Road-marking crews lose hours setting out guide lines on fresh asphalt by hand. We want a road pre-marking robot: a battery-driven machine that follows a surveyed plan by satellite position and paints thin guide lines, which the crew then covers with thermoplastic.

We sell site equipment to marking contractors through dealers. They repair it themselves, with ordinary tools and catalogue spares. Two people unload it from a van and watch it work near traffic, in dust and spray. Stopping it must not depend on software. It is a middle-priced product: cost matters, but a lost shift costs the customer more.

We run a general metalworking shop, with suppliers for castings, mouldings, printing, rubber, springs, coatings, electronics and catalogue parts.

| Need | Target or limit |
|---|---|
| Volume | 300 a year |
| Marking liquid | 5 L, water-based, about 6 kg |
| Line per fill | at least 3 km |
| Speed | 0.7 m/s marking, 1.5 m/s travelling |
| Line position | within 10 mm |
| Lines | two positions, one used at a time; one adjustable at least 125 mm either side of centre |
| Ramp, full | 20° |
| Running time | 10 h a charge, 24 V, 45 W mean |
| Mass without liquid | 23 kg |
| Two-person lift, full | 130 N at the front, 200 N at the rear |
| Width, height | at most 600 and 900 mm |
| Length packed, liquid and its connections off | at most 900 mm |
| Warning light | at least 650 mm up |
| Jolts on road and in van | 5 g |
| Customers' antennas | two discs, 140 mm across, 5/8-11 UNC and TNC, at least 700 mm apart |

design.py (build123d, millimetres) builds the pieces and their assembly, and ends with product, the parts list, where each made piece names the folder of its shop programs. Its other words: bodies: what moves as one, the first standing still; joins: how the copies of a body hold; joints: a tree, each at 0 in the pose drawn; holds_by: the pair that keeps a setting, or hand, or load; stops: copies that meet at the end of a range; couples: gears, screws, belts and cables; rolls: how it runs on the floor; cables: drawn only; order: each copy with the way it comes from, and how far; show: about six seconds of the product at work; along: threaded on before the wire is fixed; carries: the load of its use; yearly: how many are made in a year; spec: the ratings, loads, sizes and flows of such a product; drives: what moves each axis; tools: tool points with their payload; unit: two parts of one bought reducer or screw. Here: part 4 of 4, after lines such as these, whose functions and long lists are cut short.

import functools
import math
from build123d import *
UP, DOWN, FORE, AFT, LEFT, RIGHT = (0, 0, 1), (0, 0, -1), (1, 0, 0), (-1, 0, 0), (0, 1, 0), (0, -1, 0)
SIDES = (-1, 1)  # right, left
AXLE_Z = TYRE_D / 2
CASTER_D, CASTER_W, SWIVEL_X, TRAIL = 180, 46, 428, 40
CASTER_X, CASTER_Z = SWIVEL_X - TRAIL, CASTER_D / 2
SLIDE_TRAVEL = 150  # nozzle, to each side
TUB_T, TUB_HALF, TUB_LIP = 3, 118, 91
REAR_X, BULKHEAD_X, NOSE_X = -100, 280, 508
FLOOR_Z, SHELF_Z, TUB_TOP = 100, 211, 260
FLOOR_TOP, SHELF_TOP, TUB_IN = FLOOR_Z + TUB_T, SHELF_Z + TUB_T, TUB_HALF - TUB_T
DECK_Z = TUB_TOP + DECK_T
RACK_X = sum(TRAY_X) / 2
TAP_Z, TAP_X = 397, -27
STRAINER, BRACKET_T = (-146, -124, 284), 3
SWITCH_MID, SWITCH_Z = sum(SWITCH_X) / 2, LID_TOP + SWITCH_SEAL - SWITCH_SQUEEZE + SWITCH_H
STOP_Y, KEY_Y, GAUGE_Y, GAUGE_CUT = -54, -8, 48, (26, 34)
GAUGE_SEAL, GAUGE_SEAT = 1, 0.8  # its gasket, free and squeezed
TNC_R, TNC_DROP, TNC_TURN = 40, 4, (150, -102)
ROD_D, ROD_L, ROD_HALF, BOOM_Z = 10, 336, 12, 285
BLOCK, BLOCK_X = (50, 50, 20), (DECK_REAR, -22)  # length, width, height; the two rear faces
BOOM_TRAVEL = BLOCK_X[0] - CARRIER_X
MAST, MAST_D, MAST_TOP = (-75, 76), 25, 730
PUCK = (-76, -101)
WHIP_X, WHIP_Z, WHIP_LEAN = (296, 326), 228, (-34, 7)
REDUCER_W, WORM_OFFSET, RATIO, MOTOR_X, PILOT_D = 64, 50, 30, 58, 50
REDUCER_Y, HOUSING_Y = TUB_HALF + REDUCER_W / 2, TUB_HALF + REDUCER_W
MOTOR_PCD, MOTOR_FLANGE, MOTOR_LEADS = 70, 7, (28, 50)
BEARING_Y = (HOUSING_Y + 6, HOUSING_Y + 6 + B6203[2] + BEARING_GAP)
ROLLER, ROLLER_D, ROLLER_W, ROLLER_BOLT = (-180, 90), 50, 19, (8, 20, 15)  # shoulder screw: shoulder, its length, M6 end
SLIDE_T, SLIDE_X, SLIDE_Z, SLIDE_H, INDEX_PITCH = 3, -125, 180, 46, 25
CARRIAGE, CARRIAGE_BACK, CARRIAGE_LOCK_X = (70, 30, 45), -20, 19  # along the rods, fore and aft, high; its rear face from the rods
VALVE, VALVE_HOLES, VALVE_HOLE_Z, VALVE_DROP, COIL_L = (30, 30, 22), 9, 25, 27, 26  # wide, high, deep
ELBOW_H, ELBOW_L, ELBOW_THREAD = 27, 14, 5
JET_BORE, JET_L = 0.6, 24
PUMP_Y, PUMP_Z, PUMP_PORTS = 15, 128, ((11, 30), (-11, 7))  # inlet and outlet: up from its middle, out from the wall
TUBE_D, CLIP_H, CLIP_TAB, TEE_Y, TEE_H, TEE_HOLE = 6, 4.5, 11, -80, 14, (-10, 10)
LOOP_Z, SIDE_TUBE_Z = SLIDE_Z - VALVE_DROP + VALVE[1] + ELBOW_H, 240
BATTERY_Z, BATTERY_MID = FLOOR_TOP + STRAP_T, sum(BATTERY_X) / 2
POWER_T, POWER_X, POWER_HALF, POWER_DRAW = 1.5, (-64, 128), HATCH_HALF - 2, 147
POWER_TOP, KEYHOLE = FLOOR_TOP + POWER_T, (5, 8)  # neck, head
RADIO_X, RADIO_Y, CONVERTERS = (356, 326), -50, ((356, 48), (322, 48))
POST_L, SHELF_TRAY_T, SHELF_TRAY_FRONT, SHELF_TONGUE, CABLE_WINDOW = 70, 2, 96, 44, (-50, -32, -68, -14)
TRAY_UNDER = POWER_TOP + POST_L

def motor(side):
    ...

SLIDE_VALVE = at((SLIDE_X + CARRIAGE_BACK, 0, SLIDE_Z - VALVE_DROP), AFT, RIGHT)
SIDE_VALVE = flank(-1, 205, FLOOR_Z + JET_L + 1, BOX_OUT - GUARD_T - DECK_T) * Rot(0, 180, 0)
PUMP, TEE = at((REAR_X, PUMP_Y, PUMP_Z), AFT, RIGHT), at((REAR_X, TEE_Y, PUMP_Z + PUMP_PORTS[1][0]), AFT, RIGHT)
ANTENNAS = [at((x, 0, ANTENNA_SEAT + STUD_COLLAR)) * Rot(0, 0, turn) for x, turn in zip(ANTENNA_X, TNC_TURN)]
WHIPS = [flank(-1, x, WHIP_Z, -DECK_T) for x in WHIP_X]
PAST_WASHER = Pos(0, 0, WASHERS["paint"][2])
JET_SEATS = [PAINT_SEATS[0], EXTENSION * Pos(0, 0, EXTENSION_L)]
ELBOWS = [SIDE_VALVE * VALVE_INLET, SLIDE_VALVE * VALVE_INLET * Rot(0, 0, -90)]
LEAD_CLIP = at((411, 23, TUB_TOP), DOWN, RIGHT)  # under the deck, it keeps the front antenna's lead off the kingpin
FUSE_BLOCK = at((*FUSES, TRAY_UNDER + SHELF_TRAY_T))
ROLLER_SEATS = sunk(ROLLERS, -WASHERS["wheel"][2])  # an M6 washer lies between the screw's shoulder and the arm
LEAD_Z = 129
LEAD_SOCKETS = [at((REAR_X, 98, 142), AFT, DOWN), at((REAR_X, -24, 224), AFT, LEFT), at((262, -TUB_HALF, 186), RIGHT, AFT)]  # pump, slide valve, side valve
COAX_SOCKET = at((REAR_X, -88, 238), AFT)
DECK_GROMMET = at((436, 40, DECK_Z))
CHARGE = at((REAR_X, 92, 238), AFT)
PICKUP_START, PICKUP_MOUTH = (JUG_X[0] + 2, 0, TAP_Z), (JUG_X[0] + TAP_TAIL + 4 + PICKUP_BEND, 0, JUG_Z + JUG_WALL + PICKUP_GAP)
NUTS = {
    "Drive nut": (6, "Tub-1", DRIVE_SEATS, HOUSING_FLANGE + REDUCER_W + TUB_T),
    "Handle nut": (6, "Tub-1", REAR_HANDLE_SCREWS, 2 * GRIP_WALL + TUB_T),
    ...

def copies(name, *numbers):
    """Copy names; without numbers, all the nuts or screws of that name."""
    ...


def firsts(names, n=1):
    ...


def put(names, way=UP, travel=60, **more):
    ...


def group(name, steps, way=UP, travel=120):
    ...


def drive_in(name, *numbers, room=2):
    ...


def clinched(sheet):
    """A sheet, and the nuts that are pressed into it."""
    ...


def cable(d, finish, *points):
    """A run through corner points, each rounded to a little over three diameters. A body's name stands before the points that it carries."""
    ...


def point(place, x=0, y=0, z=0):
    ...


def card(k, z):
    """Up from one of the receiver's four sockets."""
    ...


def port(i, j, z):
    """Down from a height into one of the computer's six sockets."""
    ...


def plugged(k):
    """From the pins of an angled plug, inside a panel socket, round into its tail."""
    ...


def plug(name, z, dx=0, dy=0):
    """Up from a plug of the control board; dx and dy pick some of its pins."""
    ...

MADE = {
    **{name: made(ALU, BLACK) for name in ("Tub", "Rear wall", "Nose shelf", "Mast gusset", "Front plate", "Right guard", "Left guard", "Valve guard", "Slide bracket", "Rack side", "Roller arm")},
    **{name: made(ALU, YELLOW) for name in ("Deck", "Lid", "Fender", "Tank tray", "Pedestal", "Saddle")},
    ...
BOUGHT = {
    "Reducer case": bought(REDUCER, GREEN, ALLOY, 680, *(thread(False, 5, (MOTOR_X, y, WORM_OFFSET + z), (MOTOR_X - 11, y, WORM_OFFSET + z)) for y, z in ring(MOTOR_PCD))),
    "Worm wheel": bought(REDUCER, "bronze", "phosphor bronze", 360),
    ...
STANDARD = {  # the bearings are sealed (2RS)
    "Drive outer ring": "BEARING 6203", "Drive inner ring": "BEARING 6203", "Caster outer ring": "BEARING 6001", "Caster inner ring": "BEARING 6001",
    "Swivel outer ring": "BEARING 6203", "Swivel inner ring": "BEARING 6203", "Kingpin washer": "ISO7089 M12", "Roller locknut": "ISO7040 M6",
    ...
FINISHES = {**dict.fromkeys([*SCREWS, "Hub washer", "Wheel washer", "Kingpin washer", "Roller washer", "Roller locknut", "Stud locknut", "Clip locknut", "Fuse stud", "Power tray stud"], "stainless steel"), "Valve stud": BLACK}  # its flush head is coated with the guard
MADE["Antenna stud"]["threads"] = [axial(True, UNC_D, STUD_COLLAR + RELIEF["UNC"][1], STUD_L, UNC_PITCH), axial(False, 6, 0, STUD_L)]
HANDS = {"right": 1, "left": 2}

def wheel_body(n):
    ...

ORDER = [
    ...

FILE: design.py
    *group("boom", [
        put("Boom block-1"), put(copies("Guide rod", 1, 2), AFT, 340), put("Boom block-2", FORE, 80), put("Boom yoke-1", FORE), put("Antenna carrier-1", AFT), *drive_in("Boom screw"),
        put("Saddle-1"), *drive_in("Block screw"), put("Thumb screw-1", LEFT), put("Antenna stud-2"), *drive_in("Stud screw", 2)]),
    *drive_in("Saddle screw"),
    *group("pedestal", [put("Pedestal-1"), put("Antenna stud-1"), *drive_in("Stud screw", 1)]), *drive_in("Pedestal screw"),
    put(["Antenna base-1", "Radome-1"]), put(["Antenna base-2", "Radome-2"]), put("Mast-1"), put(firsts(("Beacon base", "Beacon lens", "Beacon lamp", "Beacon cap"))),
    # What follows is taken off for service in the opposite order, with boom, antennas and deck left in place
    {"group": "electronics", "steps": [
        put("Power tray-1"), put(copies("Power tray stud", *range(1, 13)), DOWN), put(firsts(("Motor driver", "Contactor", "Inertial unit"))), put(copies("Stud locknut", *range(5, 13))), put(copies("Post", 1, 2, 3, 4)),
        *group("shelf", [put("Electronics tray-1"), put(copies("Board standoff", *range(1, 13)), DOWN), put(copies("Fuse stud", 1, 2), DOWN)]), *drive_in("Post screw"),
        put("Fuse block-1"), put(copies("Stud locknut", 3, 4)), put(firsts(("Control board", "Computer", "RTK receiver"))), *drive_in("Board screw")]},

    {"put": ["@electronics"], "path": [[POWER_DRAW, 0, 0], [0, 0, 220]]}, *drive_in("Power tray screw"),
    put("Battery tray-1", UP, 170), put("Battery-1", UP, 170), *group("strap", [put("Battery strap-1"), put("Battery pad-1", DOWN, 110)], UP, 170), *drive_in("Strap screw"),
    *group("lid", [
        *clinched("Lid-1"), put("Lid gasket-1", DOWN), put("Switch box gasket-1"),
        *group("switches", [put("Switch box-1"), put(["Stop switch-1", "Stop button-1"]), put(["Main switch-1", "Main switch lever-1"]), put(copies("Switch nut", 1, 2), DOWN), put(["Battery gauge-1", "Gauge gasket-1"])]),
        *drive_in("Switch box screw"),
        *group("right rack side", clinched("Rack side-1")), *group("left rack side", clinched("Rack side-2")), *drive_in("Rack screw"), *clinched("Tank tray-1"), *drive_in("Tray screw")], UP, 250),
    put(copies("Lid sealing washer", *range(1, 9))), *drive_in("Lid screw"),
    *group("jug", [put("Jug-1"), put(["Tap body-1", "Tap plug-1"], AFT), put("Tap adaptor-1", AFT), {"put": ["Pickup tube-1"], "path": [[22, 0, 0], [0, 0, 140]]}, put(["Jug cap-1", "Jug vent-1"])]),
    put("Jug strap-1", UP, 140), *drive_in("Jug strap screw"),  # later only its buckle is undone
    *group("hose", [put("Hose-1"), put(["Hose coupling-1", "Coupling sleeve-1"], FORE, 20), put(["Hose coupling-2", "Coupling sleeve-2"], FORE, 20)], AFT, 25),
]

# Supply rails
#   24 V, 40 A: battery, 40 A fuse, contactor, motor driver (6 mm2 leads); each motor has a 20 A phase cable, and a signal cable for its Hall sensors, encoder and brake.
#   24 V, 2.5 A: battery, 5 A fuse, control board with its 3 A fuse, main switch. The board switches pump (0.35 A), two valves (0.13 A each), beacon (0.13 A) and contactor coil (0.15 A),
#              and feeds both brakes (0.25 A each to release them, then half voltage and half of that to hold them off), the battery gauge and both converters. With the main switch off, the contactor is open and nothing draws.
#   12 V, 2 A: converter to the RTK receiver, which feeds both antennas through their coax.
#   5 V, 5 A: converter to the computer and, by USB, the modem. The control board's own 5 V, 1 A feeds the inertial unit and the radio.
#   29.4 V, 4 A: charge socket, 5 A fuse, blade diode, charge port of the battery's protection board. The diode keeps the socket's pins dead.
# Stop circuit, two channels, neither through software
#   The button's first contact feeds the contactor's coil, the precharge, the pump and the valves.
#   Its second feeds the driver's safe-torque-off input and the brake coils, so the brakes fall even if the contactor has welded or the motors feed back.
#   The driver is precharged through 47 ohms (0.6 A) before the contactor closes; its auxiliary contact is read at each start, and a weld bars the drives.
RED, LEAD, COAX, TUBE = "red plastic", "black rubber", "#d9b3a6 plastic", "white plastic"
PACK_Z, FUSE_Z, STUD_Z, DRIVER_Z = BATTERY_Z + 56, TRAY_UNDER + SHELF_TRAY_T + 14, POWER_TOP + 44, POWER_TOP + 26  # terminals
IMU_Z, COIL_Z, CONVERTER_Z = POWER_TOP + 9, POWER_TOP + 20, SHELF_TOP + 13
WEB_X, LOOP_X, LOOP_Y = REAR_X - SLIDE_T - CLIP_H, SLIDE_X + CARRIAGE_BACK - VALVE[2] / 2, SLIDE_TRAVEL / 2 + 38
CABLES = [
    # Within the rack, and from it to the battery's two plugs
    cable(4.5, RED, (148, -54, PACK_Z + 6), (148, -54, FUSE_Z), (120, -54, FUSE_Z), (120, -30, FUSE_Z)),  # battery to fuses
    cable(4.5, RED, (104, 30, FUSE_Z), (104, 62, FUSE_Z), (104, 62, 162.5), (-22, 64, 162.5), (-22, 64, STUD_Z)),  # 40 A fuse to contactor
    cable(4.5, RED, (-22, 44, STUD_Z), (-22, 44, 163), (8, 30, 163), (8, 30, DRIVER_Z), (25, 30, DRIVER_Z)),  # contactor to driver
    cable(4.5, LEAD, (142, -41, PACK_Z), (8, -28, PACK_Z), (8, -28, DRIVER_Z), (25, -28, DRIVER_Z)),  # battery minus to driver
    cable(3, RED, (104, -30, FUSE_Z), (104, -79, FUSE_Z), (104, -79, 212), *plug("supply", 212, 2)[::-1]),  # 5 A fuse to control board
    cable(2.5, LEAD, *plug("supply", 213, -2), (-37, -64, 213), (-37, -64, 146), (12, -52, 146), (12, -34, DRIVER_Z), (25, -34, DRIVER_Z)),  # control board's return
    cable(4, LEAD, *plug("driver", 208), (-43, -52, 208), (-43, -52, 150), (-4, 0, 150), (8, 0, DRIVER_Z), (25, 0, DRIVER_Z)),  # CAN, torque-off and brake supply
    cable(3, LEAD, *plug("contactor", 205), (-46, -62, 205), (-46, -62, 160), (-60, -20, 140), (-60, 54, COIL_Z), (-45, 54, COIL_Z)),  # coil and auxiliary contact
    cable(2.5, RED, *plug("contactor", 218, 5), (-36, -42, 218), (-36, -42, 168), (-26, 41, 168), (-26, 41, STUD_Z)),  # precharge
    cable(3, LEAD, *plug("imu", 206), (-42, -26, 206), (-42, -26, 140), (-55, -32, IMU_Z + 10), (-55, -10, IMU_Z), (-43, -10, IMU_Z)),
    cable(3, LEAD, *plug("computer", 206), *port(0, -1, 206)),
    cable(3, LEAD, *card(2, 205), *port(1, -1, 205)),  # receiver to computer
    cable(4, LEAD, (120, 30, FUSE_Z), (120, 56, FUSE_Z), (148, 56, FUSE_Z), (148, 56, PACK_Z + 6)),  # charge fuse and diode to battery
    # From the rack to motors and rear wall: each ends in the hatch, and is undone there before the rack is drawn
    *(cable(d, LEAD, (MOTOR_X + x, s * REDUCER_Y, AXLE_Z + WORM_OFFSET - 35), (MOTOR_X + x, s * REDUCER_Y, LEAD_Z), (MOTOR_X + x, s * 62, LEAD_Z)) for s in SIDES for x, d in zip(MOTOR_LEADS, (7, 6))),
    cable(4, LEAD, point(CHARGE, z=-14), (112, 92, 238), (112, 12, 238), point(FUSE_BLOCK, 0, 12, 25)),  # charge socket to its fuse
    cable(3, LEAD, *plug("paint", 223, 0, -5), (-72, -46, 223), (-72, -46, 142), (-72, 98, 142), point(LEAD_SOCKETS[0], z=-15)),
    cable(3, LEAD, *plug("paint", 228), (-50, -24, 224), point(LEAD_SOCKETS[1], z=-15)),
    cable(3, LEAD, *plug("paint", 218, 0, 5), (135, -33, 218), (150, -92, 218), (262, -92, 218), (262, -92, 186), point(LEAD_SOCKETS[2], z=-15)),
    cable(3, LEAD, *plug("beacon", 234), (*MAST, 234), (*MAST, MAST_TOP + 6)),
    cable(3, COAX, *card(0, 244), (-56, -88, 238), point(COAX_SOCKET, z=-15)),
    cable(2.5, COAX, (*PUCK, DECK_Z - 4), (*PUCK, 228), (122, PUCK[1], 228), (122, -6, 230), (-36, -6, 230), *port(-1, -1, 218)),  # with a loop to the hatch
    # From the rack forward, in lanes beside the battery
    cable(3, LEAD, (312, 77.5, CONVERTER_Z), (312, 92, CONVERTER_Z), (53, 92, CONVERTER_Z), *card(3, CONVERTER_Z)[::-1]),  # 12 V to the receiver
    cable(3, LEAD, *plug("converters", 212, 2.5), (39, 20, 212), (39, 97, CONVERTER_Z), (332, 97, CONVERTER_Z), (332, 77.5, CONVERTER_Z)),
    cable(3, LEAD, *plug("converters", 212, -2.5), (33, 20, 212), (33, 102, CONVERTER_Z), (346, 102, CONVERTER_Z), (346, 77.5, CONVERTER_Z)),
    cable(3, LEAD, (366, 77.5, CONVERTER_Z), (366, 107, CONVERTER_Z), (8, 107, CONVERTER_Z), *port(1, 1, CONVERTER_Z)),  # 5 V to the computer
    cable(3, LEAD, (RADIO_X[1], -18.5, WHIP_Z), (RADIO_X[1], -4, WHIP_Z), (286, -4, WHIP_Z), (286, 102, 220), (-14, 102, 220), *port(0, 1, 220)),  # modem to computer
    cable(3, LEAD, (RADIO_X[0], -18.5, WHIP_Z), (RADIO_X[0], 2, WHIP_Z), (294, 2, WHIP_Z), (294, 107, 220), (200, 107, 214), (44, 107, 214), (44, 20, 208), *plug("radio", 208)[::-1]),
    cable(2.5, COAX, *card(1, 247), (125, 94, 247), (365, 94, 247), point(LEAD_CLIP, 0, 26, 2.75), point(LEAD_CLIP, 0, -12, 2.75),
          point(DECK_GROMMET, z=247 - DECK_Z), point(DECK_GROMMET, z=12), point(ANTENNAS[0], TNC_R, 0, -8), point(ANTENNAS[0], TNC_R, 0, TNC_DROP)),
    cable(2.5, COAX, (RADIO_X[0] - 2, RADIO_Y - 31.5, WHIP_Z), (RADIO_X[0] - 2, -97, WHIP_Z), (RADIO_X[1], -97, 236), (WHIP_X[0] - 2, -97, WHIP_Z), (WHIP_X[0] - 2, -124, WHIP_Z), point(WHIPS[0], z=-9)),
    cable(2.5, COAX, (RADIO_X[1] - 2, RADIO_Y - 31.5, WHIP_Z), (WHIP_X[1] - 2, -124, WHIP_Z), point(WHIPS[1], z=-9)),
    # The lid's one lead, eight cores, lies in an S over the battery: the lid lifts 400 before its plug is pulled
    cable(6, LEAD, *plug("lid", 240), (255, -61, 240), (255, -14, 240), (170, -14, 240), (170, 34, 240), (275, 34, 244), (296, KEY_Y, 251), (SWITCH_MID - 10, KEY_Y, 251)),
    cable(4, LEAD, (SWITCH_MID, KEY_Y - 10, 251), (SWITCH_MID, STOP_Y + 10, 251)),
    cable(3, LEAD, (SWITCH_MID, KEY_Y + 10, 251), (SWITCH_MID, GAUGE_Y, 251), (SWITCH_MID, GAUGE_Y, SWITCH_Z + GAUGE_SEAT - 24)),
    # Outside, from the panel sockets
    cable(3, LEAD, *plugged(0), point(LEAD_SOCKETS[0], 32, 0, 19), (-121, 78, 110), (-121, 78, PUMP_Z + 2), point(PUMP, -50, 2, 21)),
    cable(3, LEAD, *plugged(1), (-119, 12, 224), (WEB_X, 45, LOOP_Z + 6), (WEB_X, LOOP_Y, LOOP_Z + 6), (LOOP_X, LOOP_Y, LOOP_Z + 6), "nozzle carriage",
          (LOOP_X, 16, LOOP_Z + 9), (LOOP_X, -35, LOOP_Z + 9), point(SLIDE_VALVE, 35, 20.5, 11)),
    cable(3, LEAD, *plugged(2), (230, -137, 186), (216, -137, 160), point(SIDE_VALVE, 35, 35, 42), point(SIDE_VALVE, 35, 35, 11), point(SIDE_VALVE, 35, 20.5, 11)),
    cable(3, COAX, point(COAX_SOCKET, z=34), (-170, -88, 238), (-243, -80, 254), "boom", point(ANTENNAS[1], TNC_R, 0, -10), point(ANTENNAS[1], TNC_R, 0, TNC_DROP)),
    # Paint: strainer to pump, pump to tee, tee to each valve. These are 6 x 4 polyurethane tubes (10 bar) in push-in ports, not cables
    cable(TUBE_D, TUBE, (STRAINER[0], STRAINER[1] + 12, DECK_Z - 8), (STRAINER[0], STRAINER[1] + 12, 232), (WEB_X, STRAINER[1] + 12, 232), (WEB_X, STRAINER[1] + 12, 140),
          point(PUMP, 88, *PUMP_PORTS[0]), point(PUMP, 60, *PUMP_PORTS[0])),
    cable(TUBE_D, TUBE, point(PUMP, 60, *PUMP_PORTS[1]), point(TEE, -17, 0, TEE_H / 2)),
    cable(TUBE_D, TUBE, point(TEE, 17, 0, TEE_H / 2), point(TEE, 55, 0, TEE_H / 2), (-68, -135, 117), (-68, -135, SIDE_TUBE_Z), (-20, -135, SIDE_TUBE_Z), (30, -TUB_HALF - CLIP_H, SIDE_TUBE_Z),
          (208, -TUB_HALF - CLIP_H, SIDE_TUBE_Z), point(ELBOWS[0], 46, 0, ELBOW_H), point(ELBOWS[0], ELBOW_L, 0, ELBOW_H)),
    # Clipped at the middle of the rear wall, this one rolls in a level loop above the slide, with the valve's lead tied to it. At full travel it stays 25 inside the tyres' inner faces.
    cable(TUBE_D, TUBE, point(TEE, 0, 17, TEE_H / 2), (WEB_X, TEE_Y, 150), (WEB_X, TEE_Y, LOOP_Z + 8), (REAR_X - CLIP_H, -40, LOOP_Z), (REAR_X - CLIP_H, LOOP_Y, LOOP_Z), (LOOP_X, LOOP_Y, LOOP_Z), "nozzle carriage",
          point(ELBOWS[1], ELBOW_L, 0, ELBOW_H)),
]

product = {
    "name": "Road pre-marking robot",
    "yearly": 300,
    "pieces": {
        **{name: {"folder": name.lower().replace(" ", "_"), **words} for name, words in MADE.items()},
        **BOUGHT,
        **{name: {"bought": size, **({"finish": FINISHES[name]} if name in FINISHES else {})} for name, size in STANDARD.items()},
    },
    "bodies": {
        "frame": ["Tub-1"],
        **{f"{hand} wheel": wheel_body(n) for hand, n in HANDS.items()},
        **{f"{hand} rotor": firsts(("Motor rotor", "Worm"), n) for hand, n in HANDS.items()},
        **{f"{hand} roller": [f"Roller-{n}"] for hand, n in HANDS.items()},
        "caster fork": firsts(("Fork crown", "Kingpin", "Kingpin washer", "Kingpin locknut", "Caster axle", "Caster locknut", "Swivel inner spacer", "Caster inner spacer")) + ["Hub spacer-3"]
        + copies("Fork leg", 1, 2) + copies("Swivel inner ring", 1, 2) + copies("Caster inner ring", 1, 2) + copies("Caster spacer", 1, 2),
        "caster": ["Caster rim-1", "Caster tyre-1"] + copies("Caster outer ring", 1, 2),
        "boom": copies("Guide rod", 1, 2) + firsts(("Antenna carrier", "Boom yoke")) + firsts(("Antenna stud", "Antenna base", "Radome", "Stud screw"), 2) + copies("Boom screw"),
        "nozzle carriage": ["Nozzle carriage-1", "Jet extension-1", "Paint washer-3"] + firsts(("Paint valve", "Valve elbow", "Paint washer", "Jet", "Thumb screw"), 2) + copies("Slide bush", 1, 2) + copies("Valve screw"),
        "tap plug": ["Tap plug-1"],
    },
    "joins": [
        ["Rear wall-1", "Tub-1", "weld"], ["Nose shelf-1", "Tub-1", "weld"],  # TIG in a fixture, welded closed against spray; the deck is screwed down on a bead of sealant
        ["Mast gusset-1", "Tub-1", "weld"], ["Mast gusset-1", "Rear wall-1", "weld"],  # from outside, and dressed flat on top
        *([leg, "Fork crown-1", "weld"] for leg in copies("Fork leg", 1, 2)),  # MAG fillets
        *([nut, sheet, "press"] for name, (_, sheet, *_) in NUTS.items() for nut in copies(name)),
        *([name, "Deck-1", "press"] for name in copies("Lid standoff", *range(1, 9))),  # like the nuts and studs, self-clinching: the sheet flows into an undercut
        *([name, "Electronics tray-1", "press"] for name in copies("Board standoff", *range(1, 13))),
        *([name, "Valve guard-1", "press"] for name in copies("Valve stud", 1, 2)),
        *([name, "Electronics tray-1", "press"] for name in copies("Fuse stud", 1, 2)),
        *([name, "Power tray-1", "press"] for name in copies("Power tray stud", *range(1, 13))),
        *([name, "Tub-1", "press"] for name in copies("Keyhole stud", 1, 2)),
        *([name, "Nozzle carriage-1", "press"] for name in copies("Slide bush", 1, 2)),
        *([f"Shaft seal-{n}", f"Bearing housing-{n}", "press"] for n in (1, 2)),
        *([f"Hub cap-{n}", f"Rim-{n}", "press"] for n in (1, 2)),  # the wheel's own cap, which clips in
        *([name, "Caster rim-1", "press"] for name in copies("Caster outer ring", 1, 2)),  # against shoulders, and held there by the axle
        ["Lid gasket-1", "Lid-1", "glue"], ["Battery pad-1", "Battery strap-1", "glue"],  # self-adhesive
        ["Mast-1", "Mast foot-1", "glue"], ["Beacon base-1", "Mast-1", "glue"],  # epoxy
        ["Battery gauge-1", "Switch box-1", "snap"], ["Jug-1", "Tank tray-1", "rests"],
        ["Hose coupling-1", "Tap adaptor-1", "snap"], ["Hose coupling-2", "Strainer-1", "snap"],
        ["Hose coupling-1", "Hose-1", "press"], ["Hose coupling-2", "Hose-1", "press"],  # each coupling's collet nut grips the hose on its tail
        ["Pickup tube-1", "Tap body-1", "press"],  # into its socket, through the jug's neck
    ],
    "joints": [
        *({"name": f"{hand} drive", "type": "hinge", "on": "frame", "moves": f"{hand} wheel", "at": [0, SIDES[n - 1] * BEARING_Y[1], AXLE_Z], "axis": LEFT} for hand, n in HANDS.items()),
        *({"name": f"{hand} motor", "type": "hinge", "on": "frame", "moves": f"{hand} rotor", "at": point(motor(SIDES[n - 1])), "axis": FORE} for hand, n in HANDS.items()),
        *({"name": f"{hand} roller", "type": "hinge", "on": "frame", "moves": f"{hand} roller", "at": point(ROLLER_SEATS[n - 1], z=ROLLER_BOLT[1] / 2), "axis": LEFT} for hand, n in HANDS.items()),
        {"name": "caster swivel", "type": "hinge", "on": "frame", "moves": "caster fork", "at": [SWIVEL_X, 0, SHELF_Z], "axis": UP},
        {"name": "caster wheel", "type": "hinge", "on": "caster fork", "moves": "caster", "at": [CASTER_X, 0, CASTER_Z], "axis": LEFT},
        {"name": "antenna boom", "type": "slide", "on": "frame", "moves": "boom", "at": [BLOCK_X[1], 0, BOOM_Z], "axis": FORE, "range": [0, BOOM_TRAVEL], "holds_by": ["Thumb screw-1", "Guide rod-2"]},
        {"name": "nozzle offset", "type": "slide", "on": "frame", "moves": "nozzle carriage", "at": [SLIDE_X, 0, SLIDE_Z], "axis": LEFT, "range": [-SLIDE_TRAVEL, SLIDE_TRAVEL], "holds_by": ["Thumb screw-2", "Slide rod-2"]},
        {"name": "tap", "type": "hinge", "on": "frame", "moves": "tap plug", "at": [TAP_X, 0, TAP_Z], "axis": UP, "range": [0, 90], "holds_by": ["Tap plug-1", "Tap body-1"]},
    ],
    "stops": [
        {"joint": "antenna boom", "at": 0, "between": ["Boom yoke-1", "Boom block-2"]},
        {"joint": "antenna boom", "at": BOOM_TRAVEL, "between": ["Antenna carrier-1", "Boom block-1"]},
        *({"joint": "nozzle offset", "at": s * SLIDE_TRAVEL, "between": ["Nozzle carriage-1", "Slide bracket-1"]} for s in SIDES),
    ],
    "couples": [{"follows": f"{hand} motor", "drive": f"{hand} drive", "ratio": RATIO, "between": [f"Worm-{n}", f"Worm wheel-{n}"], "unit": True} for hand, n in HANDS.items()],
    "drives": [{"joint": f"{hand} drive", "by": [f"Motor stator-{n}", f"Motor rotor-{n}"], "rated": 10, "peak": 25, "speed": 600, "brake": True} for hand, n in HANDS.items()],
    "tools": [{"on": "Tank tray-1", "at": [RACK_X, 0, TAP_Z + 15], "payload_kg": 6}],  # the payload is the paint in the jug; the work is done by the jets
    "rolls": {"along": FORE, "wheels": [["right drive", "Tyre-1"], ["left drive", "Tyre-2"], ["caster wheel", "Caster tyre-1"]]},
    "carries": [{"on": ["Tank tray-1"], "newtons": 60}],  # 5 L of paint
    "cables": CABLES,
    "order": ORDER,
    "show": [
        {"move": {"nozzle offset": -SLIDE_TRAVEL}, "seconds": 0.8},
        {"move": {"roll": 1400}, "seconds": 2, "steady": True},
        {"move": {"nozzle offset": SLIDE_TRAVEL, "caster swivel": 180}, "seconds": 1},
        {"move": {"roll": 0}, "seconds": 2, "steady": True},
        {"move": {"nozzle offset": 0, "antenna boom": BOOM_TRAVEL, "tap": 90}, "seconds": 1},
    ],
    "spec": {"grams": 23000, "volts": 24, "watts": 45, "run_hours": 10,
             # The paint is water-based. It runs by its own head to the strainer; from the pump it goes by tube to the valves, at up to 4 bar. The valves are drawn open
             "flows": [{"of": "water", "bar": 0.02, "in": [*PICKUP_MOUTH[:2], PICKUP_MOUTH[2] + 2], "out": [STRAINER[0], STRAINER[1] + 12, DECK_Z - 6], "open": {"tap": 0}, "shut": {"tap": 90}, "bore": 3.5},
                       *({"of": "water", "bar": 4, "in": point(elbow, ELBOW_L - 2, 0, ELBOW_H), "out": point(seat * PAST_WASHER, z=JET_L - 0.5), "bore": JET_BORE} for elbow, seat in zip(ELBOWS, JET_SEATS))],
             "loads": [{"on": "Front handle-1", "newtons": 130, "way": UP}, {"on": "Rear handle-1", "newtons": 200, "way": UP}]},  # carried with a full jug
}
